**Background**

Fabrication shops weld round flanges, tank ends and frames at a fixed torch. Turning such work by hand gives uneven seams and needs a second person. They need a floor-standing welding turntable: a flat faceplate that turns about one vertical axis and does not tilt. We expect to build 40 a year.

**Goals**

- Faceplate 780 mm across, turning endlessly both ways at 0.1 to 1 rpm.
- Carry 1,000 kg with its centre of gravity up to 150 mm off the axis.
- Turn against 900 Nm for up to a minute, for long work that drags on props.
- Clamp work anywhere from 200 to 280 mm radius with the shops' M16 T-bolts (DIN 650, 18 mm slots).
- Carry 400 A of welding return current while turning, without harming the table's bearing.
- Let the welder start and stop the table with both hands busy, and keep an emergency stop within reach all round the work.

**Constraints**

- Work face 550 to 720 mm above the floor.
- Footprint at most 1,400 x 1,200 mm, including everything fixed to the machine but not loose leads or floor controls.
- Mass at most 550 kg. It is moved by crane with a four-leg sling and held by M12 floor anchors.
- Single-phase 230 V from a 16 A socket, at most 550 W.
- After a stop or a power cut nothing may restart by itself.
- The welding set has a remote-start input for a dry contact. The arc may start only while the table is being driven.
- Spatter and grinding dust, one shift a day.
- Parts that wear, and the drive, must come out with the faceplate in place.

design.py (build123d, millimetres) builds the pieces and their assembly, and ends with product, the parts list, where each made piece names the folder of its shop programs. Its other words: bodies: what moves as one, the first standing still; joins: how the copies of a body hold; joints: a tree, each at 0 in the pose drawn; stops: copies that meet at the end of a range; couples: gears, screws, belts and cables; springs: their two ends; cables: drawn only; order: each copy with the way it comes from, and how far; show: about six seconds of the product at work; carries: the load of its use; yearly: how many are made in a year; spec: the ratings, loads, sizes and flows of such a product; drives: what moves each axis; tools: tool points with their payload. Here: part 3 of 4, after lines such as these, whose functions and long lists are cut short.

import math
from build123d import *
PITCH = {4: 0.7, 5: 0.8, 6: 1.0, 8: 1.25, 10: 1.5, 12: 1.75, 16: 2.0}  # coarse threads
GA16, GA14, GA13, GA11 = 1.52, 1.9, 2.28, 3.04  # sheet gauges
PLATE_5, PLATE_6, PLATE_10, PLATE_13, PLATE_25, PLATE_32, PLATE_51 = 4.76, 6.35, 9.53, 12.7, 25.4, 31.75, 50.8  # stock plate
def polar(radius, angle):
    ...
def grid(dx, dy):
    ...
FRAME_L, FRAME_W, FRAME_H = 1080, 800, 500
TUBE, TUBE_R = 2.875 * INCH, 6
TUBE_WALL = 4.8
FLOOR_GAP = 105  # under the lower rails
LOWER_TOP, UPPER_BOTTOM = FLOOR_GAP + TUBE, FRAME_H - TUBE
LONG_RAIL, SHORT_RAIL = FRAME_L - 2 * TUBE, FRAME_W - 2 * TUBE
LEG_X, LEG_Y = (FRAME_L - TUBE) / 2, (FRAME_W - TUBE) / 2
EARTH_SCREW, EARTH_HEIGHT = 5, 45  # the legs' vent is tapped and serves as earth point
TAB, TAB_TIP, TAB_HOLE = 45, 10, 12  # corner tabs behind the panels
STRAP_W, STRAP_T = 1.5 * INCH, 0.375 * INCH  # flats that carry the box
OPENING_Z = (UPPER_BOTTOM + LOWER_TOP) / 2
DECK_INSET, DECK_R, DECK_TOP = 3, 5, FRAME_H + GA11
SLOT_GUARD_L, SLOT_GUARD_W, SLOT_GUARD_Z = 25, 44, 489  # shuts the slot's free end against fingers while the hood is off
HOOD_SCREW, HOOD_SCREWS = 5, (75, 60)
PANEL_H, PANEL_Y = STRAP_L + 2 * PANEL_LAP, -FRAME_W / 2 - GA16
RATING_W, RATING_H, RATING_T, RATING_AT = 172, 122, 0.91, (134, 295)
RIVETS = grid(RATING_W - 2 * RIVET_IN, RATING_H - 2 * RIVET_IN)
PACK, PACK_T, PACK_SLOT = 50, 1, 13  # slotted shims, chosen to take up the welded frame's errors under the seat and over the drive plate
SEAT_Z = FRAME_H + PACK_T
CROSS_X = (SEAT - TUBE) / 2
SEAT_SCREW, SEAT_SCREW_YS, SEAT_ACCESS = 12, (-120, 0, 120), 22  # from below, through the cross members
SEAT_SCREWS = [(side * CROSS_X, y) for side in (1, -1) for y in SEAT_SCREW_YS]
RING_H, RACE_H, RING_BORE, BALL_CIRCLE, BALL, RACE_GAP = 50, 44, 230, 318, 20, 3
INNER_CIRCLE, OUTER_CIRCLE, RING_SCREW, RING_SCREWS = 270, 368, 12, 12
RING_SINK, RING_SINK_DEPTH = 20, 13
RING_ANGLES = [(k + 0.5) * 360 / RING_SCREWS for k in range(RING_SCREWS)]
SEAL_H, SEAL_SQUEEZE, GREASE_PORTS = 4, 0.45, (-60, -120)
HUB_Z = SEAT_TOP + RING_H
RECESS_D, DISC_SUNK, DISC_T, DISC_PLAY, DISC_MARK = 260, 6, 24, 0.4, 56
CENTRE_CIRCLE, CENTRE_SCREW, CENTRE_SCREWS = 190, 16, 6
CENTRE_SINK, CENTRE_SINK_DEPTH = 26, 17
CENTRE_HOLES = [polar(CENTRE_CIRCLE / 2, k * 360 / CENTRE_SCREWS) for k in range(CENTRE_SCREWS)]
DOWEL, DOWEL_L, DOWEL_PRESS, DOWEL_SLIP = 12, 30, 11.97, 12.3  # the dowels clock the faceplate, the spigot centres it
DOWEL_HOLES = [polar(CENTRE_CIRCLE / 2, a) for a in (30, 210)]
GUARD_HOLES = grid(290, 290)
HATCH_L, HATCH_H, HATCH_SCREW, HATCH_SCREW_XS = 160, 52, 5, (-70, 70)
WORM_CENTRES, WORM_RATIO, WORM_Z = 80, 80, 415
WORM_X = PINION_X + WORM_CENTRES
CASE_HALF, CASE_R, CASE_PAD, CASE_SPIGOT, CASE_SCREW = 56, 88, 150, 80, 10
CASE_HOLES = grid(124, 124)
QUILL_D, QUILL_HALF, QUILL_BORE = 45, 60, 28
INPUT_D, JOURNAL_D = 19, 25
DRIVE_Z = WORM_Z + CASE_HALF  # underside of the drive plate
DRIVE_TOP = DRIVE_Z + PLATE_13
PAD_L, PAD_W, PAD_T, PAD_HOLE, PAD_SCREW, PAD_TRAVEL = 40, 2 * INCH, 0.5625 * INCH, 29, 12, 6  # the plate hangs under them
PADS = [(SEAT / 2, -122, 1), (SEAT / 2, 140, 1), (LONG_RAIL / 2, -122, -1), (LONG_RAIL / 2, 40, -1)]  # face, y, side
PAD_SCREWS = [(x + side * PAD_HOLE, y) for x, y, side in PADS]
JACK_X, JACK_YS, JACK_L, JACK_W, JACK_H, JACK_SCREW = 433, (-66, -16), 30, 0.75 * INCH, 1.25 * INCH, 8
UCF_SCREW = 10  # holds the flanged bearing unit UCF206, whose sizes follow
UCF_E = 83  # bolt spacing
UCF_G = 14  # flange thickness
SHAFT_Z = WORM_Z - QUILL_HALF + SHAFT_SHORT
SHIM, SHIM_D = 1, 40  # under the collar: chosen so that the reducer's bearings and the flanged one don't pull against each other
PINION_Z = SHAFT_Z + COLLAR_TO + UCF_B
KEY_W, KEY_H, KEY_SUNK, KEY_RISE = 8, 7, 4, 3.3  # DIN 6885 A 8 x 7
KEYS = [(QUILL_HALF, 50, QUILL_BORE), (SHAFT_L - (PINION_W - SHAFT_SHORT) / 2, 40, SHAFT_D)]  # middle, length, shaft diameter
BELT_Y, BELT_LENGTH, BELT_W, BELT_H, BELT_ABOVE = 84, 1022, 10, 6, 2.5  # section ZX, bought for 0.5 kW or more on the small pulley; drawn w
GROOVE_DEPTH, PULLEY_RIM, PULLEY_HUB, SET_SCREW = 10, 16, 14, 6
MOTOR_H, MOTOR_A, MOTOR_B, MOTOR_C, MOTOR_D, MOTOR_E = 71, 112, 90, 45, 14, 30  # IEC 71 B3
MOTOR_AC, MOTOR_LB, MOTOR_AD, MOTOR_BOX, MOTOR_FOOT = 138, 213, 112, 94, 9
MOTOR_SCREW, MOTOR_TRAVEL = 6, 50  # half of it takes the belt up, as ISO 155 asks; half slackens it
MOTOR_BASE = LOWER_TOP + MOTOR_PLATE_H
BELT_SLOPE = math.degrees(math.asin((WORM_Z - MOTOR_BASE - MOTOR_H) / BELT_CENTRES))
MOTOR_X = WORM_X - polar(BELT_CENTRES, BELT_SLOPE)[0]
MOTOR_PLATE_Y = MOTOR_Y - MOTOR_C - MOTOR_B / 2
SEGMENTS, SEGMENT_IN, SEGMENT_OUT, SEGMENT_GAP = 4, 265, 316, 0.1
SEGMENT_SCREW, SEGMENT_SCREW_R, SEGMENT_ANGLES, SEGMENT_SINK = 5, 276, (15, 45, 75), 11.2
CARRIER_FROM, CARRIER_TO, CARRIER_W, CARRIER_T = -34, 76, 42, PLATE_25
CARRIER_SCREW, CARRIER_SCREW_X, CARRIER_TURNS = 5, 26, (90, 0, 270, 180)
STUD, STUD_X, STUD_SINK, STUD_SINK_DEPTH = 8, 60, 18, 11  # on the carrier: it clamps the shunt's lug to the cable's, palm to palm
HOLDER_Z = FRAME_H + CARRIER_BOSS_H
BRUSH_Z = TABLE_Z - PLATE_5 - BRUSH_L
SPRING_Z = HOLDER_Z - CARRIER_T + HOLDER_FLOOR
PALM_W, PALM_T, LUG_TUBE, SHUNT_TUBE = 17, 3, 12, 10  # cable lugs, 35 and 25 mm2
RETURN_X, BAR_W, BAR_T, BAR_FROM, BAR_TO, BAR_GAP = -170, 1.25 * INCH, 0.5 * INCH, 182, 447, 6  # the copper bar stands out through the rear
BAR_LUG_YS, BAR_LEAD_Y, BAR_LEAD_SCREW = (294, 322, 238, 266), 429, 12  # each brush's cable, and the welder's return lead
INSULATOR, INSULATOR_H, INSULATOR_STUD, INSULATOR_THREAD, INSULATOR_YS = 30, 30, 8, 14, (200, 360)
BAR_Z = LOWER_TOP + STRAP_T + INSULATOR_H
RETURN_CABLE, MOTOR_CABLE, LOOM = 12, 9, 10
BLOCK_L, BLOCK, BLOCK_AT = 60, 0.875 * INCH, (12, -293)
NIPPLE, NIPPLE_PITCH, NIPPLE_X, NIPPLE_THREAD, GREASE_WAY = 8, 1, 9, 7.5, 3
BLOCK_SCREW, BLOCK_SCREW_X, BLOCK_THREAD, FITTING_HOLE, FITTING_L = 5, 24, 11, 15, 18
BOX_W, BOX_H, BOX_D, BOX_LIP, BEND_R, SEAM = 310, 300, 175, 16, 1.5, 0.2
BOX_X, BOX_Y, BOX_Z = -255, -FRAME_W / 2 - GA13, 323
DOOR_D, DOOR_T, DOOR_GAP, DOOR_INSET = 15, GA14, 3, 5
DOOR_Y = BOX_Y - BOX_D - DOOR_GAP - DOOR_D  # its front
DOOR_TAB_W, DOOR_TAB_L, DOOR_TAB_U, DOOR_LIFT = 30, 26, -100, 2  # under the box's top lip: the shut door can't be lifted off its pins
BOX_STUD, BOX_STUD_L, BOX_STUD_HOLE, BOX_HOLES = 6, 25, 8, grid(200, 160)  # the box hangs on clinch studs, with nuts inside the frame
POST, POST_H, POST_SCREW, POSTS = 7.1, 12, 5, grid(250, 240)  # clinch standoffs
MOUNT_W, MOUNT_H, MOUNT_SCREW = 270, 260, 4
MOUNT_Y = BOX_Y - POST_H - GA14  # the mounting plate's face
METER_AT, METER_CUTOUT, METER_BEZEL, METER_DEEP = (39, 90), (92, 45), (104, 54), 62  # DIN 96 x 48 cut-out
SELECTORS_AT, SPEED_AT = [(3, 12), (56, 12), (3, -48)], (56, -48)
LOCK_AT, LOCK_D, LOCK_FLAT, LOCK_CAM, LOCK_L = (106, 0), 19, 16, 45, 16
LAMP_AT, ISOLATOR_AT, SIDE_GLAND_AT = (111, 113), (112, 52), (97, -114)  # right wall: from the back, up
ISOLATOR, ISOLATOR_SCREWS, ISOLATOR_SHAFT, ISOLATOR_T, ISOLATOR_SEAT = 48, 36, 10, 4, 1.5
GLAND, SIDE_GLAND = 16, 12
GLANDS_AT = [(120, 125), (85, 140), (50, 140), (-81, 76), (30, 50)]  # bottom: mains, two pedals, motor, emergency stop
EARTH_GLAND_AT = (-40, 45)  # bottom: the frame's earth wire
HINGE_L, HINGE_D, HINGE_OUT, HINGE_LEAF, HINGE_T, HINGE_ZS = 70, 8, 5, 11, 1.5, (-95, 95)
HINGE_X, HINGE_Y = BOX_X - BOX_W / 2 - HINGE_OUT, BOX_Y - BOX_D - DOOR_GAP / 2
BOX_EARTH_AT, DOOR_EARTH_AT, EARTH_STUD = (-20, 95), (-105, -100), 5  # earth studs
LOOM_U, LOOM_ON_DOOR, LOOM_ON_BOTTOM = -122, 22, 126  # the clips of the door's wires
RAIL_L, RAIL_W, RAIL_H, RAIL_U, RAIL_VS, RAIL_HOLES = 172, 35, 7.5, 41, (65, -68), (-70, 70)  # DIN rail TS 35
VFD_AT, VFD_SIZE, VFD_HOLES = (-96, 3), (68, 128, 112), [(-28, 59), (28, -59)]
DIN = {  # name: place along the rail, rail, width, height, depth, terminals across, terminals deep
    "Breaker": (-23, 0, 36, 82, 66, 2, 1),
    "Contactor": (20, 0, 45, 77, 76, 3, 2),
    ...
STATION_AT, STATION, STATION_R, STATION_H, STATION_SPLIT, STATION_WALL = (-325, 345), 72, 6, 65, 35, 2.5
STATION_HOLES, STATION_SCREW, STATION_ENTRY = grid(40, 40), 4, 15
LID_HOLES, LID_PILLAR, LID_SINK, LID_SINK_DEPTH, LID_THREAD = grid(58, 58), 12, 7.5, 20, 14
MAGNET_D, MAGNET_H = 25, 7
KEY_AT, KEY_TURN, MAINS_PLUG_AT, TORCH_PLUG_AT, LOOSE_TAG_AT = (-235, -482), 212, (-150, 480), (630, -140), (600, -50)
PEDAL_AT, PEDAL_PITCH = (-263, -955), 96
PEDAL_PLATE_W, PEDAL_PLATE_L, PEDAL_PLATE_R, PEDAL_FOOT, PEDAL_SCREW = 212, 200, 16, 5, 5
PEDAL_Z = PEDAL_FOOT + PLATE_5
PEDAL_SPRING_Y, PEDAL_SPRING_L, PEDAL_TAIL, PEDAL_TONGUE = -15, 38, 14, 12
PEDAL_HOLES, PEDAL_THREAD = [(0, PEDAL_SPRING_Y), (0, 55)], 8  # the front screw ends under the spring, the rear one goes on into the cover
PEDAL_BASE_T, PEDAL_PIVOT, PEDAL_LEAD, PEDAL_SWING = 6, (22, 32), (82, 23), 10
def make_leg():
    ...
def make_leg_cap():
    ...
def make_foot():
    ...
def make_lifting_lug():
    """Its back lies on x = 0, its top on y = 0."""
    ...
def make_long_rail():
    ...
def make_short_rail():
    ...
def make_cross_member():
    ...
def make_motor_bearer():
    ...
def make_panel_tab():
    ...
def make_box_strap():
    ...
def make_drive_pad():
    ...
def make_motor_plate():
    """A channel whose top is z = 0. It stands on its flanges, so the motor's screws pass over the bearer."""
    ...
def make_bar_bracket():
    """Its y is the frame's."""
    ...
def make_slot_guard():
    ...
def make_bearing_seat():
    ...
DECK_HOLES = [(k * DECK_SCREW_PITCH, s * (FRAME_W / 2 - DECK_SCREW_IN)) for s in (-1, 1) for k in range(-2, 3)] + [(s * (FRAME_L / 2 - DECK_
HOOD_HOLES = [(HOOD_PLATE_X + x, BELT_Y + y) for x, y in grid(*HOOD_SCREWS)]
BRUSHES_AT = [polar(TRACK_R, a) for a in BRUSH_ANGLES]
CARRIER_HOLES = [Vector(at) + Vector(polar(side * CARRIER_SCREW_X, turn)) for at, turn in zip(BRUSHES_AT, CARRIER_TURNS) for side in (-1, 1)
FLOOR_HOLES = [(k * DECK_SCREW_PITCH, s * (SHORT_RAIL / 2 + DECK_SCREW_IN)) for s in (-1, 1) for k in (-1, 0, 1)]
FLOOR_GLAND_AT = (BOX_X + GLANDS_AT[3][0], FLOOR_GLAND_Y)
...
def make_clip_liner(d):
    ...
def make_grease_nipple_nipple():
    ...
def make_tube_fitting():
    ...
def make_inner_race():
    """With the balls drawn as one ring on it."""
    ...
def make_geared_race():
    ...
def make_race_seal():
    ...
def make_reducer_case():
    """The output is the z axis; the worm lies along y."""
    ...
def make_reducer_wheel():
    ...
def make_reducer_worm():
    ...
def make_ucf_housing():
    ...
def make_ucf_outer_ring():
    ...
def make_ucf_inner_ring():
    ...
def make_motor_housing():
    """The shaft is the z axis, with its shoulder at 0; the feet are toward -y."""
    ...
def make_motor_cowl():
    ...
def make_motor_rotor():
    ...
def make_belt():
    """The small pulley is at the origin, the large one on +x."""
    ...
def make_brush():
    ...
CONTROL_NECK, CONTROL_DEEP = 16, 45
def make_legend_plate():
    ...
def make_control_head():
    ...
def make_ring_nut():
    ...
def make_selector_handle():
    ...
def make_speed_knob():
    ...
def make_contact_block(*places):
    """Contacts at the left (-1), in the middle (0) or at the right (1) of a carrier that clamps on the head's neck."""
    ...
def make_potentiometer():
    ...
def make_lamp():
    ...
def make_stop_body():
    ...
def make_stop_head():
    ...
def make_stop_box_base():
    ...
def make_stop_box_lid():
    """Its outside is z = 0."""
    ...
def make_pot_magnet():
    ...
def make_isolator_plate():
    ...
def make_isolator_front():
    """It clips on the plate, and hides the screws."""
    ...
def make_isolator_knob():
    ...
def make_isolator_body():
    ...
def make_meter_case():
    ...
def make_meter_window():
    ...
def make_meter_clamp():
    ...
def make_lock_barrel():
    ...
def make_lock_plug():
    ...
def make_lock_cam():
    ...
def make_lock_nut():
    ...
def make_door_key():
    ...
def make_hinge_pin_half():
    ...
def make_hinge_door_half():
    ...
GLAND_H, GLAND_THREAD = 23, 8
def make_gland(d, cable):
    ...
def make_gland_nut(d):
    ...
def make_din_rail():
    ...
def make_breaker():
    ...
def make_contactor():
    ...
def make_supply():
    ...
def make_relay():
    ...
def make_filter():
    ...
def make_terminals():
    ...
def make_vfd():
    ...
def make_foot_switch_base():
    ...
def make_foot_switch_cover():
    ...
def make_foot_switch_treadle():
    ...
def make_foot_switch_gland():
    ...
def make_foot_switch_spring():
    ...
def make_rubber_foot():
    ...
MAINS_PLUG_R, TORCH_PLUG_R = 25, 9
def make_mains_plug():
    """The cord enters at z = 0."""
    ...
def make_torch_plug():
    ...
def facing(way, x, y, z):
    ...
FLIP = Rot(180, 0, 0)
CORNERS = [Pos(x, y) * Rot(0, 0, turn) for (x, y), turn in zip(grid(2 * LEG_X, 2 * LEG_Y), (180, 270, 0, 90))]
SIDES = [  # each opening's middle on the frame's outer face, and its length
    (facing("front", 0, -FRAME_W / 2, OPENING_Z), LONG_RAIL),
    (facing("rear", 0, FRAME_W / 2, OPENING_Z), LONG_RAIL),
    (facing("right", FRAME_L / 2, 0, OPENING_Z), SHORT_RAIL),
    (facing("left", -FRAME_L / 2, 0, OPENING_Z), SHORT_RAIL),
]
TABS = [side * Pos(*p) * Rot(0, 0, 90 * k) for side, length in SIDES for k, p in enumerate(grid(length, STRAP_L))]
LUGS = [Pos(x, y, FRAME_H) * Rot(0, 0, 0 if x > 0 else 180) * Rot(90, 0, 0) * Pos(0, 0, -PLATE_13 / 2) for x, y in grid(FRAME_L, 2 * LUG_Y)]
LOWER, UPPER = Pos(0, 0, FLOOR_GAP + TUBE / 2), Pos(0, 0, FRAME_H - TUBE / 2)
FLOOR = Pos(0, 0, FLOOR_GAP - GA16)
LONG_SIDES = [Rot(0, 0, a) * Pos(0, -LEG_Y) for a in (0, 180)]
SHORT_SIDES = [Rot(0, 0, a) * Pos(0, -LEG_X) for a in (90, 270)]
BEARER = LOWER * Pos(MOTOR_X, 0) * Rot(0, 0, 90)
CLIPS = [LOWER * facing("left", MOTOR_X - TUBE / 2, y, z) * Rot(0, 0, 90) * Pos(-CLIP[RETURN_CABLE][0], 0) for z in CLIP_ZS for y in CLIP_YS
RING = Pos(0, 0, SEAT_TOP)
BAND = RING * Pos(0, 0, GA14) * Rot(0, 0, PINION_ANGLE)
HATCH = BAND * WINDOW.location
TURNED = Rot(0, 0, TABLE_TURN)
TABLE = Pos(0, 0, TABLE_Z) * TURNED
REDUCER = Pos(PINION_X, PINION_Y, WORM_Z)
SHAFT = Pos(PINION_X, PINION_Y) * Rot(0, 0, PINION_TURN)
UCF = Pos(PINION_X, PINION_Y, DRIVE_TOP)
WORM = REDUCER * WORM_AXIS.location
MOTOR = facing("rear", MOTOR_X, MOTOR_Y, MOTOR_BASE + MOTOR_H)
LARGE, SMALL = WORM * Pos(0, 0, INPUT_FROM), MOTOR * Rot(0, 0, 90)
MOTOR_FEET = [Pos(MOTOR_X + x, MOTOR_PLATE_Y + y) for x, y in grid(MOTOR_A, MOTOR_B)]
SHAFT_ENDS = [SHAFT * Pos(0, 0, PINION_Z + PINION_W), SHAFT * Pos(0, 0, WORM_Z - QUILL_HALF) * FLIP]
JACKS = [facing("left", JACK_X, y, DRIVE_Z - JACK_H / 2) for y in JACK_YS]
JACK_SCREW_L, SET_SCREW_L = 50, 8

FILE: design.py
HOLDERS = [Pos(*p) * Rot(0, 0, turn) for p, turn in zip(BRUSHES_AT, CARRIER_TURNS)]
CARRIER_NUTS = [Pos(p.X, p.Y, HOLDER_Z - CARRIER_T) * FLIP for p in CARRIER_HOLES]
# A thin nut holds each stud in its carrier, so the lugs are clamped between metal and metal, and no current passes through steel.
STUD_HEADS = [holder * Pos(STUD_X, 0, FRAME_H - STUD_SINK_DEPTH + WASHER[STUD][2]) for holder in HOLDERS]
STUD_SEATS = [holder * Pos(STUD_X, 0, HOLDER_Z - CARRIER_T - WASHER[STUD][2]) * FLIP for holder in HOLDERS]
SHUNT_LUGS = [seat * Pos(0, 0, THIN_NUT) * Rot(0, 0, 180) for seat in STUD_SEATS]
BRUSH_LUGS = [seat * Pos(0, 0, THIN_NUT + PALM_T) for seat in STUD_SEATS]
BAR = Pos(RETURN_X, 0, BAR_Z)
BAR_LUGS = [BAR * Pos(0, y, BAR_T) * Rot(0, 0, 0 if x > RETURN_X else 180) for y, (x, _) in zip(BAR_LUG_YS, BRUSHES_AT)]
BAR_WASHERS = [BAR * Pos(0, y, BAR_T) for y in INSULATOR_YS] + [lug * Pos(0, 0, PALM_T) for lug in BAR_LUGS]
GREASE = Pos(*BLOCK_AT, DECK_TOP)
FITTINGS = [GREASE * Pos(x, 0) * FLIP for x in (NIPPLE_X, -NIPPLE_X)] + [RING * Plane((*polar(RING_BORE / 2, a), RING_H / 2), z_dir=polar(-1, a)).location for a in GREASE_PORTS]

BOX = facing("front", BOX_X, BOX_Y, BOX_Z)
DOOR = facing("front", BOX_X, DOOR_Y, BOX_Z)
MOUNT = facing("front", BOX_X, MOUNT_Y, BOX_Z)
LAMP, MAIN_SWITCH, TORCH_GLAND = (facing("right", BOX_X + BOX_W / 2, BOX_Y - w, BOX_Z + v) for w, v in (LAMP_AT, ISOLATOR_AT, SIDE_GLAND_AT))
BOX_NUTS = [facing("rear", BOX_X + u, STRAP_T - FRAME_W / 2, BOX_Z + v) for u, v in BOX_HOLES]
STOP_BOX = Pos(*STATION_AT, DECK_TOP + MAGNET_H)
STOP, STOP_GLAND = STOP_BOX * Pos(0, 0, STATION_H) * Rot(0, 0, 90), STOP_BOX * facing("rear", 0, STATION / 2, STATION_ENTRY)
*GLANDS, EARTH_GLAND = (facing("down", BOX_X + u, BOX_Y - w, BOX_Z - BOX_H / 2) for u, w in (*GLANDS_AT, EARTH_GLAND_AT))
GLANDS.append(FLOOR * Pos(*FLOOR_GLAND_AT) * FLIP)
SELECTORS = ENABLE, DIRECTION, WELD = [DOOR * Pos(*p) for p in SELECTORS_AT]
SPEED, METER, LOCK = (DOOR * Pos(*p) for p in (SPEED_AT, METER_AT, LOCK_AT))
HINGES = [Pos(HINGE_X, HINGE_Y, BOX_Z + z) for z in HINGE_ZS]
BOX_FLOOR, DOOR_BACK = Pos(BOX_X, BOX_Y, BOX_Z - BOX_H / 2 + GA16), DOOR * Pos(0, 0, -DOOR_T)
EARTH_STUDS = [BOX_FLOOR * Pos(BOX_EARTH_AT[0], -BOX_EARTH_AT[1]), DOOR_BACK * Pos(*DOOR_EARTH_AT) * FLIP]
LOOM_STUDS = [BOX_FLOOR * Pos(LOOM_U + CLIP[LOOM][0], -LOOM_ON_BOTTOM), DOOR_BACK * Pos(LOOM_U + CLIP[LOOM][0], LOOM_ON_DOOR) * FLIP]
LOOM_CLIPS = [stud * Pos(-CLIP[LOOM][0], 0, STUD_FLANGE) for stud in LOOM_STUDS]
FRAME_EARTHS = [facing("left", LEG_X - TUBE / 2, LEG_Y, PLATE_10 + EARTH_HEIGHT) * Rot(0, 0, -20), facing("right", TUBE / 2 - LEG_X, -LEG_Y, PLATE_10 + EARTH_HEIGHT) * Rot(0, 0, 180)]
TAGS = [  # box and door; the frame's own lead, at both ends; the box's second; the frame's wire from the box
    *[stud * Pos(0, 0, STUD_FLANGE) * Rot(0, 0, turn) for stud, turn in zip(EARTH_STUDS, (0, -90))],
    FRAME_EARTHS[0], Pos(*LOOSE_TAG_AT) * Rot(0, 0, 100),
    EARTH_STUDS[0] * Pos(0, 0, STUD_FLANGE + TAG_T) * Rot(0, 0, 80), FRAME_EARTHS[1]]
VFD = MOUNT * Pos(*VFD_AT)
ON_RAIL = {name: MOUNT * Pos(u, RAIL_VS[row]) for name, (u, row, *_) in DIN.items()}
PEDAL_PLATE = Pos(*PEDAL_AT, PEDAL_FOOT)
PEDALS = [Pos(PEDAL_AT[0] + side * PEDAL_PITCH / 2, PEDAL_AT[1], PEDAL_Z) for side in (1, -1)]
PEDAL_GLANDS = [p * facing("rear", 0, *PEDAL_LEAD) for p in PEDALS]
MAINS_PLUG = facing("rear", *MAINS_PLUG_AT, MAINS_PLUG_R)
TORCH_PLUG = Plane((*TORCH_PLUG_AT, TORCH_PLUG_R), z_dir=(-0.7, 0.7, 0)).location

if __name__ == "__main__":
    leg, cap, foot, lug, tab, pad, strap = make_leg(), make_leg_cap(), make_foot(), make_lifting_lug(), make_panel_tab(), make_drive_pad(), make_box_strap()
    long_rail, short_rail, cross_member, end_panel, carrier = make_long_rail(), make_short_rail(), make_cross_member(), make_end_panel(), make_brush_carrier()
    segment, holder, insulator, spring, brush, jack = make_contact_segment(), make_brush_holder(), make_insulator(), make_brush_spring(), make_brush(), make_jack_block()
    m4, m4_long, m5, m6, m10 = (make_button_screw(*size) for size in ((4, 8), (4, 12), (5, 10), (6, 12), (10, 25)))
    m5_long, sunk, grub = make_button_screw(5, 12), make_sunk_screw(SEGMENT_SCREW, 12), make_set_screw(SET_SCREW, SET_SCREW_L)
    race_screw, hub_screw, table_screw = make_cap_screw(RING_SCREW, 50), make_cap_screw(RING_SCREW, 30), make_cap_screw(CENTRE_SCREW, 45)
    case_screw, ucf_screw, motor_screw, jack_screw = make_cap_screw(CASE_SCREW, 30), make_cap_screw(UCF_SCREW, 25), make_hex_bolt(MOTOR_SCREW, 25), make_hex_bolt(JACK_SCREW, JACK_SCREW_L)
    legend, head, ring_nut, handle, contacts = make_legend_plate(), make_control_head(), make_ring_nut(), make_selector_handle(), make_contact_block(-1, 1)
    shim, conical, seat_screw, bar_screw = make_slotted_shim(), ring(*CONICAL_WASHER), make_cap_screw(SEAT_SCREW, 20), make_hex_bolt(STUD, 25)
    assembly = Compound(children=[
        *[c * Pos(0, 0, PLATE_10) * leg for c in CORNERS],  # Leg
        *[c * foot for c in CORNERS],  # Foot
        *[c * Pos(0, 0, FRAME_H - PLATE_6) * cap for c in CORNERS],  # Leg cap
        *[p * lug for p in LUGS],  # Lifting lug
        *[LOWER * p * FLIP * long_rail for p in LONG_SIDES],  # Long rail
        *[LOWER * p * FLIP * short_rail for p in SHORT_SIDES],  # Short rail
        *[UPPER * p * long_rail for p in LONG_SIDES],  # Long top rail
        *[UPPER * p * short_rail for p in SHORT_SIDES],  # Short top rail
        *[UPPER * Pos(x, 0) * Rot(0, 0, 90) * cross_member for x in (CROSS_X, -CROSS_X)],  # Cross member
        BEARER * make_motor_bearer(),  # Motor bearer-1
        *[p * Pos(0, 0, -PLATE_10) * tab for p in TABS],  # Panel tab
        *[facing("front", BOX_X + u, STRAP_T / 2 - FRAME_W / 2, OPENING_Z) * strap for u, _ in BOX_HOLES[:2]],  # Box strap
        *[Pos(x + side * PAD_W / 2, y, DRIVE_TOP + PACK_T + PAD_T / 2) * Rot(0, 0, 90 - 90 * side) * pad for x, y, side in PADS],  # Drive pad
        Pos(MOTOR_X, MOTOR_PLATE_Y, MOTOR_BASE) * make_motor_plate(),  # Motor plate-1
        Pos(RETURN_X, 0, LOWER_TOP) * make_bar_bracket(),  # Bar bracket-1
        Pos((LONG_RAIL - SLOT_GUARD_L) / 2, BELT_Y, SLOT_GUARD_Z) * make_slot_guard(),  # Slot guard-1
        *[Pos(x, y, FRAME_H) * Rot(0, 0, 90 if x > 0 else -90) * shim for x, y in SEAT_SCREWS],  # Seat shim
        Pos(0, 0, SEAT_Z) * make_bearing_seat(),  # Bearing seat-1
        *[Pos(*p, FRAME_H - TUBE_WALL) * FLIP * seat_screw for p in SEAT_SCREWS],  # Seat screw
        Pos(0, 0, FRAME_H) * make_deck(),  # Deck-1
        *[Pos(*p, DECK_TOP) * m5 for p in DECK_HOLES],  # Deck screw
        Pos(0, 0, DECK_TOP) * make_hood_plate(),  # Hood plate-1
        Pos(WORM_X, BELT_Y, DECK_TOP + GA16) * make_pulley_hood(),  # Pulley hood-1
        *[Pos(*p, DECK_TOP + GA16) * make_button_screw(HOOD_SCREW, 8) for p in HOOD_HOLES],  # Hood screw
        SIDES[0][0] * make_front_panel(),  # Front panel-1
        SIDES[0][0] * make_box_panel(),  # Box panel-1
        SIDES[1][0] * make_rear_panel(),  # Rear panel-1
        *[side * end_panel for side, _ in SIDES[2:]],  # End panel
        *[p * Pos(TAB_HOLE, TAB_HOLE, GA13 if k in (0, 3) else GA16) * m6 for k, p in enumerate(TABS)],  # Panel screw
        Pos(0, 0, FLOOR_GAP) * make_floor_panel(),  # Floor panel-1
        *[FLOOR * Pos(*p) * FLIP * m5 for p in FLOOR_HOLES],  # Floor screw
        facing("front", RATING_AT[0], PANEL_Y, RATING_AT[1]) * make_rating_plate(),  # Rating plate-1
        *[facing("front", RATING_AT[0] + u, PANEL_Y - RATING_T, RATING_AT[1] + v) * make_rivet() for u, v in RIVETS],  # Rivet
        RING * make_guard_floor(),  # Guard floor-1
        BAND * make_guard_band(),  # Guard band-1
        HATCH * make_guard_hatch(),  # Guard hatch-1
        *[HATCH * Pos(x, 0, -GA16) * FLIP * make_clinch_nut(HATCH_SCREW) for x in HATCH_SCREW_XS],  # Hatch nut
        *[HATCH * Pos(x, 0, GA16) * make_button_screw(HATCH_SCREW, 8) for x in HATCH_SCREW_XS],  # Hatch screw
        *[RING * Pos(*p, GA14) * m5 for p in GUARD_HOLES],  # Guard screw
        RING * make_inner_race(),  # Inner race-1
        RING * TURNED * make_geared_race(),  # Geared race-1
        *[RING * Pos(0, 0, z) * make_race_seal() for z in (RING_H - RACE_H, RACE_H - SEAL_H)],  # Race seal
        *[RING * Pos(*polar(INNER_CIRCLE / 2, a), RACE_H - RING_SINK_DEPTH) * race_screw for a in RING_ANGLES],  # Race screw
        Pos(0, 0, HUB_Z) * TURNED * make_hub(),  # Hub-1
        *[TABLE * Pos(*polar(OUTER_CIRCLE / 2, a), -RING_SINK_DEPTH) * hub_screw for a in RING_ANGLES],  # Hub screw

        *[TABLE * Pos(*p, -DOWEL_L / 2) * make_dowel() for p in DOWEL_HOLES],  # Dowel
        TABLE * make_faceplate(),  # Faceplate-1
        TABLE * Pos(0, 0, RECESS_FLOOR) * make_centre_disc(),  # Centre disc-1
        *[TABLE * Pos(*p, RECESS_FLOOR + DISC_T - CENTRE_SINK_DEPTH) * table_screw for p in CENTRE_HOLES],  # Table screw
        *[TABLE * Rot(0, 0, k * 360 / SEGMENTS) * Pos(0, 0, -PLATE_5) * segment for k in range(SEGMENTS)],  # Contact segment
        *[TABLE * Pos(*p, -PLATE_5) * FLIP * sunk for p in SEGMENT_HOLES],  # Segment screw
        Pos(0, 0, DRIVE_Z) * make_drive_plate(),  # Drive plate-1
        *[Pos(JACK_X, y, DRIVE_Z - JACK_H / 2) * jack for y in JACK_YS],  # Jack block
        *[p * Pos(0, 0, JACK_X + JACK_SCREW_L - LONG_RAIL / 2) * jack_screw for p in JACKS],  # Jack screw
        *[p * Pos(0, 0, -JACK_W / 2) * FLIP * make_nut(JACK_SCREW) for p in JACKS],  # Jack nut
        *[Pos(*p, DRIVE_TOP) * shim for p in PAD_SCREWS],  # Pad shim
        *[Pos(*p, DRIVE_Z) * FLIP * make_washer(PAD_SCREW) for p in PAD_SCREWS],  # Pad washer
        *[Pos(*p, DRIVE_Z - WASHER[PAD_SCREW][2]) * FLIP * hub_screw for p in PAD_SCREWS],  # Pad screw
        REDUCER * make_reducer_case(),  # Reducer case-1
        SHAFT * Pos(0, 0, WORM_Z) * make_reducer_wheel(),  # Reducer wheel-1
        WORM * make_reducer_worm(),  # Reducer worm-1
        *[UCF * Pos(*p) * case_screw for p in CASE_HOLES],  # Reducer screw
        UCF * make_ucf_housing(),  # Bearing housing-1
        UCF * make_ucf_outer_ring(),  # Bearing outer ring-1
        UCF * make_ucf_inner_ring(),  # Bearing inner ring-1
        *[UCF * Pos(*p, UCF_G) * ucf_screw for p in grid(UCF_E, UCF_E)],  # Bearing screw
        SHAFT * Pos(0, 0, SHAFT_Z) * make_output_shaft(),  # Output shaft-1
        SHAFT * Pos(KEYS[0][2] / 2 - KEY_SUNK, 0, SHAFT_Z + KEYS[0][0]) * Rot(0, 90, 0) * make_key(KEYS[0][1]),  # Wheel key-1
        SHAFT * Pos(KEYS[1][2] / 2 - KEY_SUNK, 0, SHAFT_Z + KEYS[1][0]) * Rot(0, 90, 0) * make_key(KEYS[1][1]),  # Pinion key-1
        SHAFT * Pos(0, 0, PINION_Z) * make_pinion(),  # Pinion-1
        SHAFT * Pos(0, 0, WORM_Z + QUILL_HALF) * ring(QUILL_BORE, SHIM_D, SHIM),  # Shim-1
        *[p * make_end_washer() for p in SHAFT_ENDS],  # End washer
        *[p * Pos(0, 0, PLATE_5) * m10 for p in SHAFT_ENDS],  # End screw
        LARGE * make_large_pulley(),  # Large pulley-1
        SMALL * make_small_pulley(),  # Small pulley-1
        *[p * Pos(top + SET_SCREW_L, 0, PULLEY_RIM + PULLEY_HUB / 2) * Rot(0, 90, 0) * grub for p, top in ((LARGE, INPUT_D / 2 + 2.5), (SMALL, MOTOR_D / 2 + 2))],  # Set screw
        facing("front", MOTOR_X, BELT_Y, MOTOR_BASE + MOTOR_H) * Rot(0, 0, BELT_SLOPE) * make_belt(),  # Belt-1
        MOTOR * make_motor_housing(),  # Motor housing-1
        MOTOR * make_motor_cowl(),  # Motor cowl-1
        MOTOR * make_motor_rotor(),  # Motor rotor-1
        *[p * Pos(0, 0, MOTOR_BASE - PLATE_5) * FLIP * make_washer(MOTOR_SCREW) for p in MOTOR_FEET],  # Motor washer
        *[p * Pos(0, 0, MOTOR_BASE - PLATE_5 - WASHER[MOTOR_SCREW][2]) * FLIP * motor_screw for p in MOTOR_FEET],  # Motor screw
        *[p * Pos(0, 0, MOTOR_BASE + MOTOR_FOOT) * Rot(0, 0, 30) * make_nylon_nut(MOTOR_SCREW) for p in MOTOR_FEET],  # Motor nut
        *[p * Pos(0, 0, FRAME_H) * carrier for p in HOLDERS],  # Brush carrier
        *[Pos(p.X, p.Y, DECK_TOP) * make_button_screw(CARRIER_SCREW, 30) for p in CARRIER_HOLES],  # Carrier screw
        *[p * make_washer(CARRIER_SCREW) for p in CARRIER_NUTS],  # Carrier washer
        *[p * Pos(0, 0, WASHER[CARRIER_SCREW][2]) * make_nylon_nut(CARRIER_SCREW) for p in CARRIER_NUTS],  # Carrier nut
        *[p * Pos(0, 0, HOLDER_Z) * holder for p in HOLDERS],  # Brush holder
        *[p * Pos(0, 0, SPRING_Z) * spring for p in HOLDERS],  # Brush spring
        *[p * Pos(0, 0, BRUSH_Z) * brush for p in HOLDERS],  # Brush
        *[p * make_button_screw(STUD, 35) for p in STUD_HEADS],  # Stud screw
        *[p * FLIP * make_washer(STUD) for p in STUD_HEADS],  # Head washer
        *[p * FLIP * make_washer(STUD) for p in STUD_SEATS],  # Nut washer
        *[p * make_thin_nut() for p in STUD_SEATS],  # Thin nut
        *[p * make_angled_lug(SHUNT_TUBE) for p in SHUNT_LUGS],  # Shunt lug
        *[p * make_angled_lug(LUG_TUBE) for p in BRUSH_LUGS],  # Angled lug
        *[p * Pos(0, 0, PALM_T) * conical for p in BRUSH_LUGS],  # Stud washer
        *[p * Pos(0, 0, PALM_T + CONICAL_WASHER[2]) * make_nut(STUD) for p in BRUSH_LUGS],  # Stud nut
        *[BAR * Pos(0, y, -INSULATOR_H) * insulator for y in INSULATOR_YS],  # Insulator
        BAR * make_return_bar(),  # Return bar-1
        *[p * make_return_lug() for p in BAR_LUGS],  # Cable lug
        *[p * conical for p in BAR_WASHERS],  # Bar washer
        *[p * Pos(0, 0, CONICAL_WASHER[2]) * bar_screw for p in BAR_WASHERS],  # Bar screw
        *[p * make_clip_band(RETURN_CABLE) for p in CLIPS],  # Return clip
        *[p * make_clip_liner(RETURN_CABLE) for p in CLIPS],  # Return clip liner
        *[p * Pos(CLIP[RETURN_CABLE][0], 0, CLIP_LEGS) * m5 for p in CLIPS],  # Clip screw
        GREASE * make_grease_block(),  # Grease block-1
        *[GREASE * facing("front", x, -BLOCK / 2, NIPPLE_Z) * make_grease_nipple_nipple() for x in (-NIPPLE_X, NIPPLE_X)],  # Grease nipple
        *[p * make_tube_fitting() for p in FITTINGS],  # Tube fitting
        *[GREASE * Pos(x, 0, -GA11) * FLIP * m5_long for x in (-BLOCK_SCREW_X, BLOCK_SCREW_X)],  # Block screw
        BOX * make_box_shell(),  # Box shell-1
        Pos(BOX_X, BOX_Y, BOX_Z + BOX_H / 2) * FLIP * make_box_top(),  # Box top-1
        Pos(BOX_X, BOX_Y, BOX_Z - BOX_H / 2) * Rot(0, 0, 180) * make_box_bottom(),  # Box bottom-1
        *[BOX * Pos(*p, GA16) * FLIP * make_clinch_stud() for p in BOX_HOLES],  # Box stud
        *[p * make_washer(BOX_STUD) for p in BOX_NUTS],  # Box washer
        *[p * Pos(0, 0, WASHER[BOX_STUD][2]) * make_nylon_nut(BOX_STUD) for p in BOX_NUTS],  # Box nut
        *[BOX * Pos(*p) * ring(POST_SCREW, POST, POST_H) for p in POSTS],  # Standoff
        BOX * Pos(0, 0, BOX_D) * make_door_gasket(),  # Door gasket-1
        DOOR * make_door(),  # Door-1
        DOOR_BACK * Pos(DOOR_TAB_U, BOX_H / 2 - BOX_LIP - DOOR_LIFT - GA11) * Rot(-90, 0, 0) * make_door_tab(),  # Door tab-1
        *[p * make_hinge_pin_half() for p in HINGES],  # Hinge pin half
        *[p * make_hinge_door_half() for p in HINGES],  # Hinge door half
        LOCK * make_lock_barrel(),  # Lock barrel-1
        LOCK * make_lock_plug(),  # Lock plug-1
        LOCK * make_lock_cam(),  # Lock cam-1
        LOCK * Pos(0, 0, -DOOR_T) * FLIP * make_lock_nut(),  # Lock nut-1
        Pos(*KEY_AT, BOX_Z + BOX_H / 2) * Rot(0, 0, KEY_TURN) * make_door_key(),  # Door key-1
        METER * make_meter_case(),  # Meter case-1
        METER * make_meter_window(),  # Meter window-1
        METER * make_meter_clamp(),  # Meter clamp-1
        *[p * legend for p in (*SELECTORS, SPEED)],  # Legend plate
        ENABLE * head,  # Start selector head-1
        ENABLE * handle,  # Start selector handle-1
        ENABLE * Pos(0, 0, -DOOR_T) * ring_nut,  # Start selector nut-1
        ENABLE * contacts,  # Start selector contacts-1
        DIRECTION * head,  # Selector head-1
        DIRECTION * handle,  # Selector handle-1
        DIRECTION * Pos(0, 0, -DOOR_T) * ring_nut,  # Selector nut-1
        DIRECTION * make_contact_block(-1, 0, 1),  # Selector contacts-1
        WELD * head,  # Weld selector head-1
        WELD * handle,  # Weld selector handle-1
        WELD * Pos(0, 0, -DOOR_T) * ring_nut,  # Weld selector nut-1
        WELD * make_contact_block(-1),  # Weld selector contacts-1
        SPEED * head,  # Speed selector head-1
        SPEED * make_speed_knob(),  # Speed selector knob-1
        SPEED * Pos(0, 0, -DOOR_T) * ring_nut,  # Speed selector nut-1
        SPEED * make_potentiometer(),  # Speed potentiometer-1
        LAMP * make_lamp(),  # Lamp-1
        LAMP * Pos(0, 0, -GA16) * ring_nut,  # Lamp nut-1
        MAIN_SWITCH * make_isolator_plate(),  # Isolator plate-1
        MAIN_SWITCH * make_isolator_front(),  # Isolator front-1
        MAIN_SWITCH * make_isolator_knob(),  # Isolator knob-1
        MAIN_SWITCH * make_isolator_body(),  # Isolator body-1
        *[MAIN_SWITCH * Pos(*p, ISOLATOR_SEAT) * m4_long for p in grid(ISOLATOR_SCREWS, ISOLATOR_SCREWS)],  # Isolator screw
        STOP_BOX * make_stop_box_base(),  # Stop box base-1
        STOP * FLIP * make_stop_box_lid(),  # Stop box lid-1
        *[STOP * Pos(*p, -LID_SINK_DEPTH) * make_cap_screw(STATION_SCREW, 20) for p in LID_HOLES],  # Lid screw
        *[STOP_BOX * Pos(*p, -MAGNET_H) * make_pot_magnet() for p in STATION_HOLES],  # Stop magnet
        *[STOP_BOX * Pos(*p, STATION_WALL) * m4 for p in STATION_HOLES],  # Magnet screw
        STOP * make_stop_body(),  # Stop button body-1
        STOP * make_stop_head(),  # Stop button head-1
        STOP * Pos(0, 0, -STATION_WALL) * ring_nut,  # Stop button nut-1
        STOP * contacts,  # Stop button contacts-1
        *[p * make_gland(GLAND, MOTOR_CABLE) for p in (*GLANDS, STOP_GLAND)],  # Gland
        *[p * Pos(0, 0, -GA16) * FLIP * make_gland_nut(GLAND) for p in GLANDS],  # Gland nut
        STOP_GLAND * Pos(0, 0, -STATION_WALL) * FLIP * make_gland_nut(GLAND),  # Gland nut-7
        *[p * make_gland(SIDE_GLAND, 4.2) for p in (TORCH_GLAND, EARTH_GLAND)],  # Small gland
        *[p * Pos(0, 0, -GA16) * FLIP * make_gland_nut(SIDE_GLAND) for p in (TORCH_GLAND, EARTH_GLAND)],  # Small gland nut
        *[p * make_weld_stud() for p in EARTH_STUDS],  # Earth stud
        *[p * make_earth_tag() for p in TAGS],  # Earth tag
        *[p * Pos(0, 0, TAG_T) * make_nylon_nut(EARTH_STUD) for p in (TAGS[4], TAGS[1])],  # Earth nut
        *[p * Pos(0, 0, TAG_T) * m5 for p in FRAME_EARTHS],  # Earth screw
        *[p * make_weld_stud() for p in LOOM_STUDS],  # Loom stud
        *[p * make_clip_band(LOOM) for p in LOOM_CLIPS],  # Loom clip
        *[p * make_clip_liner(LOOM) for p in LOOM_CLIPS],  # Loom clip liner
        *[p * Pos(0, 0, STUD_FLANGE + CLIP_LEGS) * make_nylon_nut(EARTH_STUD) for p in LOOM_STUDS],  # Loom nut
        MOUNT * Pos(0, 0, -GA14) * make_mounting_plate(),  # Mounting plate-1
        *[MOUNT * Pos(*p, -GA14) * FLIP * make_clinch_nut(MOUNT_SCREW) for p in MOUNT_THREADS],  # Clinch nut
        *[MOUNT * Pos(*p) * m5 for p in POSTS],  # Mounting screw
        *[MOUNT * Pos(RAIL_U, v) * make_din_rail() for v in RAIL_VS],  # DIN rail
        *[MOUNT * Pos(*p, 1 if k < 4 else 4) * m4 for k, p in enumerate(MOUNT_THREADS)],  # Gear screw
        VFD * make_vfd(),  # Frequency drive-1
        ON_RAIL["Breaker"] * make_breaker(),  # Breaker-1
        ON_RAIL["Contactor"] * make_contactor(),  # Contactor-1
        ON_RAIL["Supply"] * make_supply(),  # Power supply-1
        *[ON_RAIL[name] * make_relay() for name in ("Relay-1", "Relay-2")],  # Relay
        ON_RAIL["Filter"] * make_filter(),  # Mains filter-1
        ON_RAIL["Terminals"] * make_terminals(),  # Terminal row-1
        PEDAL_PLATE * make_pedal_plate(),  # Pedal plate-1
        *[PEDAL_PLATE * Pos(*p) * make_rubber_foot() for p in grid(PEDAL_PLATE_W - 36, PEDAL_PLATE_L - 36)],  # Rubber foot
        *[p * make_foot_switch_base() for p in PEDALS],  # Foot switch base
        *[p * make_foot_switch_cover() for p in PEDALS],  # Foot switch cover
        *[p * make_foot_switch_treadle() for p in PEDALS],  # Foot switch treadle
        *[p * make_foot_switch_gland() for p in PEDAL_GLANDS],  # Foot switch gland
        *[p * Pos(0, PEDAL_SPRING_Y, PEDAL_BASE_T) * make_foot_switch_spring() for p in PEDALS],  # Foot switch spring
        *[PEDAL_PLATE * Pos(*p) * FLIP * m5 for p in PEDAL_SCREWS[0::2]],  # Pedal screw
        *[PEDAL_PLATE * Pos(*p) * FLIP * make_button_screw(PEDAL_SCREW, 25) for p in PEDAL_SCREWS[1::2]],  # Pedal cover screw
        MAINS_PLUG * make_mains_plug(),  # Mains plug-1
        TORCH_PLUG * make_torch_plug(),  # Torch plug-1
    ])

# ======================================================================== product

GREY, YELLOW, LIGHT_GREY, DARK = "#474a50 paint", "#e2c000 paint", "#c4c4c2 paint", "#26282c paint"
STEEL, SHEET, GALVANISED, C45, STAINLESS = "mild steel S235", "steel DC01", "galvanised steel DX51D", "steel C45", "stainless steel 304"
ALUMINIUM, ALUMINIUM_SHEET, BRASS, COPPER, PHENOLIC, FOAM = "aluminium 6061-T6", "aluminium 5052-H32", "brass C360", "copper", "phenolic laminate", "foam"


def made(folder, material=STEEL, finish=GREY):
    return {"folder": folder, "material": material, "finish": finish}


def unit(name, material, finish, grams, threads=()):
    return {"bought": name, "material": material, "finish": finish, "grams": grams, **({"threads": list(threads)} if threads else {})}


def thread(male, d, pitch, start, end):
    return {"male": male, "d": d, "pitch": pitch, "from": list(start), "to": list(end)}


def copies(name, count, first=1):
    return [f"{name}-{k}" for k in range(first, first + count)]


SLEWING_RING = "four-point ball slewing ring 230 x 460 x 50, external gear module 5, 90 teeth, sealed"
WORM_REDUCER = "worm gear reducer size 80, 80:1, 280 N m, hollow output 28, input shaft 19"
MOTOR_NAME = "IEC foot motor 71 B3, 0.37 kW, 1370 rpm, three-phase 230 V"
UCF_NAME = "flanged bearing unit UCF206, shaft 30, bolts 83 apart"
SELECTOR_NAME = "panel selector switch 22 mm, 3 positions, stays put, 2 NO and 1 NC that is closed in the middle, on a clip, 10 A"
WELD_NAME = "panel selector switch 22 mm, 2 positions, stays put, 1 NO on a clip, 10 A"
START_NAME = "panel selector switch 22 mm, 3 positions, returns from the right, 1 NC and 1 NO on a clip, 10 A"
SPEED_NAME = "panel potentiometer 22 mm, 5k linear, on a clip, with knob"
LAMP_NAME = "signal lamp 22 mm, LED, 24 V AC/DC, red"
ISOLATOR_NAME = "rotary isolator switch 16 A 400 V, 2-pole, red on yellow, plate 48 x 48"
STOP_NAME = "emergency stop button 22 mm, 40 mm head, latching, 2 NC on a clip"
STATION_NAME = "push-button box 72 x 72 x 65 with one 22 mm hole, yellow lid, brass inserts M4, IP65"
METER_NAME = "digital panel meter, red LED, 24 V, input 0 to 10 V, cut-out 92 x 45, with fixing clip"
LOCK_NAME = "quarter-turn cam lock 19 x 16, cam 45, with key"
HINGE_NAME = "weld-on lift-off hinge 70 x 22 for enclosures, one leaf cranked"
CLIP_NAME = "P-clip {} mm, band 12 wide, rubber-lined steel, M5"
PEDAL_NAME = "foot switch, die-cast, momentary, 10 A 250 V, 90 x 178"
NECK_THREAD = [thread(True, 22, 1.5, (0, 0, -GA16), (0, 0, -CONTROL_NECK))]
RING_NUT_THREAD = [thread(False, 22, 1.5, (0, 0, 0), (0, 0, -5))]
NIPPLE_MALE = [thread(True, NIPPLE, NIPPLE_PITCH, (0, 0, 0), (0, 0, -5.5))]
SLOTTED_SHIM = unit("slotted alignment shim 50 x 50 x 1, slot 13", STAINLESS, "stainless steel", 16)
SPRING_WASHER = unit("conical spring washer DIN 6796 M8, 8.4 x 18 x 2", "spring steel", "zinc steel", 3)
WELD_STUD = unit("weld stud M5 x 12, ISO 13918 PT, steel 4.8, copper plated", STEEL, "copper plated steel", 1.6, [thread(True, EARTH_STUD, PITCH[EARTH_STUD], (0, 0, 1.5), (0, 0, 12))])

pieces = {
    "Leg": made("leg"),
    "Foot": made("foot"),
    "Leg cap": made("leg_cap"),
    "Lifting lug": made("lifting_lug"),
    "Long rail": made("long_rail"),
    "Short rail": made("short_rail"),
    "Cross member": made("cross_member"),
    "Long top rail": made("long_rail"),
    "Short top rail": made("short_rail"),
    "Motor bearer": made("motor_bearer"),
    "Panel tab": made("panel_tab"),
    "Box strap": made("box_strap"),
    "Drive pad": made("drive_pad"),
    "Motor plate": made("motor_plate"),
    "Bar bracket": made("bar_bracket"),
    "Slot guard": made("slot_guard"),
    "Bearing seat": made("bearing_seat"),
    "Deck": made("deck", finish=YELLOW),
    "Front panel": made("front_panel", SHEET, YELLOW),
    "Box panel": made("box_panel", SHEET, YELLOW),
    "Rear panel": made("rear_panel", SHEET, YELLOW),
    "End panel": made("end_panel", SHEET, YELLOW),
    "Floor panel": made("floor_panel", SHEET, DARK),
    "Rating plate": made("rating_plate", ALUMINIUM_SHEET, "aluminium"),
    "Guard floor": made("guard_floor", SHEET, DARK),
    "Guard band": made("guard_band", SHEET, DARK),
    "Guard hatch": made("guard_hatch", SHEET, DARK),
    "Hood plate": made("hood_plate", SHEET, YELLOW),
    "Pulley hood": made("pulley_hood", SHEET, YELLOW),
    "Hub": made("hub", C45, "blackened steel"),
    "Faceplate": made("faceplate", finish="bright steel"),
    "Centre disc": made("centre_disc", finish="bright steel"),
    "Contact segment": made("contact_segment", COPPER, "copper"),
    "Drive plate": made("drive_plate"),
    "Jack block": made("jack_block"),
    "Output shaft": made("output_shaft", C45, "steel"),
    "Pinion": made("pinion", C45, "steel"),
    "End washer": made("end_washer", finish="zinc steel"),
    "Large pulley": made("large_pulley", finish="zinc steel"),
    "Small pulley": made("small_pulley", finish="zinc steel"),
    "Brush holder": made("brush_holder", BRASS, "nickel"),
    "Brush spring": made("brush_spring", STAINLESS, "stainless steel"),
    "Brush carrier": made("brush_carrier", PHENOLIC, "#5a3a20 plastic"),
    "Return bar": made("return_bar", COPPER, "tin"),
    "Grease block": made("grease_block", ALUMINIUM, "aluminium"),
    "Box shell": made("box_shell", SHEET, LIGHT_GREY),
    "Box top": made("box_top", SHEET, LIGHT_GREY),
    "Box bottom": made("box_bottom", SHEET, LIGHT_GREY),
    "Door": made("door", SHEET, LIGHT_GREY),
    "Door tab": made("door_tab", finish=LIGHT_GREY),
    "Door gasket": made("door_gasket", FOAM, "black rubber"),
    "Mounting plate": made("mounting_plate", GALVANISED, "zinc steel"),
    "Pedal plate": made("pedal_plate"),
    "Inner race": unit(SLEWING_RING, "alloy steel 42CrMo4", "steel", 11900, [thread(False, NIPPLE, NIPPLE_PITCH, (*polar(RING_BORE / 2, a), RING_H / 2), (*polar(RING_BORE / 2 + 10, a), RING_H / 2)) for a in GREASE_PORTS]),
    "Geared race": unit(SLEWING_RING, "alloy steel 42CrMo4", "steel", 25000, [thread(False, RING_SCREW, PITCH[RING_SCREW], (*polar(OUTER_CIRCLE / 2, a), RING_H), (*polar(OUTER_CIRCLE / 2, a), RING_H - RACE_H)) for a in RING_ANGLES]),
    "Race seal": unit(SLEWING_RING, "rubber NBR", "black rubber", 12),
    "Reducer case": unit(WORM_REDUCER, "aluminium", "#1f5fa8 paint", 6000, [thread(False, CASE_SCREW, PITCH[CASE_SCREW], (*p, CASE_HALF), (*p, CASE_HALF - 20)) for p in CASE_HOLES]),
    "Reducer wheel": unit(WORM_REDUCER, "phosphor bronze", "bronze", 3400),
    "Reducer worm": unit(WORM_REDUCER, "case-hardening steel 16MnCr5", "steel", 1200),
    "Bearing housing": unit(UCF_NAME, "cast iron", "black paint", 790),
    "Bearing outer ring": unit(UCF_NAME, "bearing steel 100Cr6", "bright steel", 170),
    "Bearing inner ring": unit(UCF_NAME, "bearing steel 100Cr6", "bright steel", 140),
    "Motor housing": unit(MOTOR_NAME, "aluminium", "#9aa0a6 paint", 4080),
    "Motor cowl": unit(MOTOR_NAME, "mild steel", "#1f7fd0 paint", 180),
    "Motor rotor": unit(MOTOR_NAME, "steel C45", "steel", 1740),
    "Belt": {**unit("raw-edge notched V-belt ZX, 10 x 6, inside length 1000", "rubber", "black rubber", 61), "flexible": True},
    "Wheel key": unit("parallel key DIN6885 A 8 x 7 x 50, steel C45", "steel C45", "steel", 21),
    "Pinion key": unit("parallel key DIN6885 A 8 x 7 x 40, steel C45", "steel C45", "steel", 17),
    "Shim": unit("shim ring DIN 988, bore 28, 40 across, 1 thick", "steel C45", "steel", 5),
    "Seat shim": SLOTTED_SHIM,
    "Pad shim": SLOTTED_SHIM,
    "Brush": unit("copper-graphite welding earth brush 25 x 48 with a 25 mm2 shunt, 125 A", "copper-graphite", "#3a2f2c plastic", 140),
    "Shunt lug": unit("tubular cable lug 25 mm2, M8, angled 90 degrees", "copper", "tin", 16),
    "Angled lug": unit("tubular cable lug 35 mm2, M8, angled 90 degrees", "copper", "tin", 22),
    "Cable lug": unit("tubular cable lug 35 mm2, M8", "copper", "tin", 20),
    "Stud washer": SPRING_WASHER,
    "Bar washer": SPRING_WASHER,
    "Insulator": unit("standoff insulator for bus bars, 30 across flats, 30 high, M8 stud and M8 thread", "PBT-GF30", "red plastic", 50, [
        thread(True, STUD, PITCH[STUD], (0, 0, 0), (0, 0, -INSULATOR_STUD)),
        thread(False, STUD, PITCH[STUD], (0, 0, INSULATOR_H), (0, 0, INSULATOR_H - INSULATOR_THREAD))]),
    "Earth tag": unit("crimp ring terminal 2.5 mm2, hole 5.3", "copper", "tin", 1.5),
    "Return clip": unit(CLIP_NAME.format(RETURN_CABLE), "zinc steel", "zinc steel", 5.9),
    "Return clip liner": {**unit(CLIP_NAME.format(RETURN_CABLE), "rubber", "black rubber", 1.3), "flexible": True},
    "Loom clip": unit(CLIP_NAME.format(LOOM), "zinc steel", "zinc steel", 5.4),
    "Loom clip liner": {**unit(CLIP_NAME.format(LOOM), "rubber", "black rubber", 1.1), "flexible": True},
    "Grease nipple": unit("grease nipple M8x1, DIN 71412 A, straight", "zinc steel", "zinc steel", 4.4, NIPPLE_MALE),
    "Tube fitting": unit("push-in grease fitting M8x1, 6 mm tube, straight", "brass", "nickel", 11, NIPPLE_MALE),
    "Rivet": {**unit("dome-head blind rivet 3.2 x 6, aluminium", "aluminium", "aluminium", 0.3), "set": True},
    "Earth stud": WELD_STUD,
    "Loom stud": WELD_STUD,
    "Hinge pin half": unit(HINGE_NAME, STEEL, LIGHT_GREY, 22),
    "Hinge door half": unit(HINGE_NAME, STEEL, LIGHT_GREY, 17),
    "Lock barrel": unit(LOCK_NAME, "zinc", "chrome", 18, [thread(True, LOCK_D, 1, (0, 0, 0), (0, 0, -LOCK_L))]),
    "Lock plug": unit(LOCK_NAME, "zinc", "chrome", 16),
    "Lock cam": unit(LOCK_NAME, "zinc steel", "zinc steel", 13),
    "Lock nut": unit(LOCK_NAME, "zinc steel", "zinc steel", 3, [thread(False, LOCK_D, 1, (0, 0, 0), (0, 0, 3))]),
    "Door key": unit("key for the cam lock, on a split ring", "brass", "nickel", 12),
    "Meter case": unit(METER_NAME, "ABS V0", "black plastic", 160),
    "Meter window": unit(METER_NAME, "PC", "#d01438 plastic", 3),
    "Meter clamp": unit(METER_NAME, "PA6", "black plastic", 15),
    "Legend plate": unit("legend plate holder 36 x 50 for 22 mm controls", "PA6", "#323a4c plastic", 3),
    "Start selector head": unit(START_NAME, "PA6", "black plastic", 12, NECK_THREAD),
    "Start selector handle": unit(START_NAME, "PA6", "black plastic", 7),
    "Start selector nut": unit(START_NAME, "PA6", "grey plastic", 2.5, RING_NUT_THREAD),
    "Start selector contacts": unit(START_NAME, "PA6", "grey plastic", 31),
    "Selector head": unit(SELECTOR_NAME, "PA6", "black plastic", 12, NECK_THREAD),
    "Selector handle": unit(SELECTOR_NAME, "PA6", "black plastic", 7),
    "Selector nut": unit(SELECTOR_NAME, "PA6", "grey plastic", 2.5, RING_NUT_THREAD),
    "Selector contacts": unit(SELECTOR_NAME, "PA6", "grey plastic", 42),
    "Weld selector head": unit(WELD_NAME, "PA6", "black plastic", 12, NECK_THREAD),
    "Weld selector handle": unit(WELD_NAME, "PA6", "black plastic", 7),
    "Weld selector nut": unit(WELD_NAME, "PA6", "grey plastic", 2.5, RING_NUT_THREAD),
    "Weld selector contacts": unit(WELD_NAME, "PA6", "grey plastic", 20),
    "Speed selector head": unit(SPEED_NAME, "PA6", "black plastic", 12, NECK_THREAD),
    "Speed selector knob": unit(SPEED_NAME, "PA6", "#7c8088 plastic", 8),
    "Speed selector nut": unit(SPEED_NAME, "PA6", "grey plastic", 2.5, RING_NUT_THREAD),
    "Speed potentiometer": unit(SPEED_NAME, "PA6", "grey plastic", 28),
    "Lamp": unit(LAMP_NAME, "PC", "#ff1040 plastic", 17, NECK_THREAD),
    "Lamp nut": unit(LAMP_NAME, "PA6", "black plastic", 2.5, RING_NUT_THREAD),
    "Isolator plate": unit(ISOLATOR_NAME, "ABS V0", "#e0a000 plastic", 8),
    "Isolator front": unit(ISOLATOR_NAME, "ABS V0", "#e0a000 plastic", 2.5),
    "Isolator knob": unit(ISOLATOR_NAME, "PA6", "red plastic", 9),
    "Isolator body": unit(ISOLATOR_NAME, "PA6", "black plastic", 60, [thread(False, 4, PITCH[4], (*p, -GA16), (*p, -GA16 - 12)) for p in grid(ISOLATOR_SCREWS, ISOLATOR_SCREWS)]),
    "Stop box base": unit(STATION_NAME, "ABS V0", "grey plastic", 50, [thread(False, STATION_SCREW, PITCH[STATION_SCREW], (*p, STATION_SPLIT), (*p, STATION_SPLIT - LID_THREAD)) for p in LID_HOLES]),
    "Stop box lid": unit(STATION_NAME, "ABS V0", "yellow plastic", 40),

    "Stop magnet": unit("ferrite pot magnet 25 x 7 with an M4 thread, 40 N", "zinc steel", "zinc steel", 18, [thread(False, STATION_SCREW, PITCH[STATION_SCREW], (0, 0, MAGNET_H), (0, 0, 0))]),
    "Stop button body": unit(STOP_NAME, "PA6", "yellow plastic", 14, NECK_THREAD),
    "Stop button head": unit(STOP_NAME, "PA6", "red plastic", 14),
    "Stop button nut": unit(STOP_NAME, "PA6", "grey plastic", 2.5, RING_NUT_THREAD),
    "Stop button contacts": unit(STOP_NAME, "PA6", "grey plastic", 28),
    "Gland": unit("cable gland M16 x 1.5 for cables of 4.5 to 10 mm, black nylon", "PA6", "black plastic", 6, [thread(True, GLAND, 1.5, (0, 0, 0), (0, 0, -GLAND_THREAD))]),
    "Gland nut": unit("hex lock nut M16x1.5, 19 across flats, 2.8 high", "brass", "nickel", 3, [thread(False, GLAND, 1.5, (0, 0, 0), (0, 0, 2.8))]),
    "Small gland": unit("cable gland M12 x 1.5 for cables of 3.5 to 7 mm, black nylon", "PA6", "black plastic", 4, [thread(True, SIDE_GLAND, 1.5, (0, 0, 0), (0, 0, -GLAND_THREAD))]),
    "Small gland nut": unit("hex lock nut M12x1.5, 15 across flats, 2.8 high", "brass", "nickel", 2, [thread(False, SIDE_GLAND, 1.5, (0, 0, 0), (0, 0, 2.8))]),
    "DIN rail": unit("DIN rail TS 35 x 7.5, 172 long", "zinc steel", "zinc steel", 58),
    "Frequency drive": unit("variable frequency drive 0.4 kW, 230 V 1-phase in, 3-phase 2.5 A out, vector control with torque limit, run relay", "PC-ABS V0", "#2c3a40 plastic", 900),
    "Breaker": unit("miniature circuit breaker C10, 2-pole, 230 V, with rail clip", "PA6", "white plastic", 220),
    "Contactor": unit("contactor 9 A, coil 24 V DC, 1 auxiliary contact, with rail clip", "PA6", "#55585c plastic", 340),
    "Power supply": unit("power supply 230 V to 24 V 1.5 A, with rail clip", "PC-ABS V0", "#3d4146 plastic", 120),
    "Relay": unit("relay 24 V DC, 2 changeover contacts 8 A, in a socket with rail clip", "PA6", "#2a62b0 plastic", 65),
    "Mains filter": unit("EMC mains filter 250 V 10 A, with rail clip", "PC-ABS V0", "#b4b8bc plastic", 300),
    "Terminal row": unit("row of 20 terminal blocks 2.5 mm2, 4 of them earthing, each with rail clip", "PA6", "#a9a59a plastic", 170),
    "Foot switch base": unit(PEDAL_NAME, "aluminium", "#5c6260 paint", 330, [thread(False, PEDAL_SCREW, PITCH[PEDAL_SCREW], (*p, 0), (*p, PEDAL_THREAD)) for p in PEDAL_HOLES[:1]]),
    "Foot switch cover": unit(PEDAL_NAME, "aluminium", "#e06a10 paint", 260, [
        thread(False, PEDAL_SCREW, PITCH[PEDAL_SCREW], (*PEDAL_HOLES[1], PEDAL_BASE_T + 6), (*PEDAL_HOLES[1], PEDAL_BASE_T + 18)),
        thread(False, 12, 1.5, (0, *PEDAL_LEAD), (0, PEDAL_LEAD[0] - GLAND_THREAD - 2, PEDAL_LEAD[1]))]),
    "Foot switch treadle": unit(PEDAL_NAME, "aluminium", "#f08a40 paint", 130),
    "Foot switch gland": unit(PEDAL_NAME, "PA6", "black plastic", 5, [thread(True, 12, 1.5, (0, 0, 0), (0, 0, -GLAND_THREAD))]),
    "Foot switch spring": unit("compression spring, wire 1.4, outside 14, free length 50, 8 active coils", "spring steel", "blackened steel", 5),
    "Mains plug": unit("industrial mains plug IEC 60309, 16 A 230 V, 2 poles and earth", "PA6", "#1f5fc0 plastic", 120),
    "Torch plug": unit("round cable plug, 2 contacts, for the welder's remote start", "zinc", "nickel", 22),
    "Rubber foot": {"bought": f"FOOT 20x{PEDAL_FOOT}"},
    "Standoff": {"bought": f"STANDOFF M{POST_SCREW}x{POST_H}"},
    "Box stud": {"bought": f"STUD M{BOX_STUD}x{BOX_STUD_L}"},
    "Dowel": {"bought": f"ISO2338 {DOWEL}x{DOWEL_L}"},
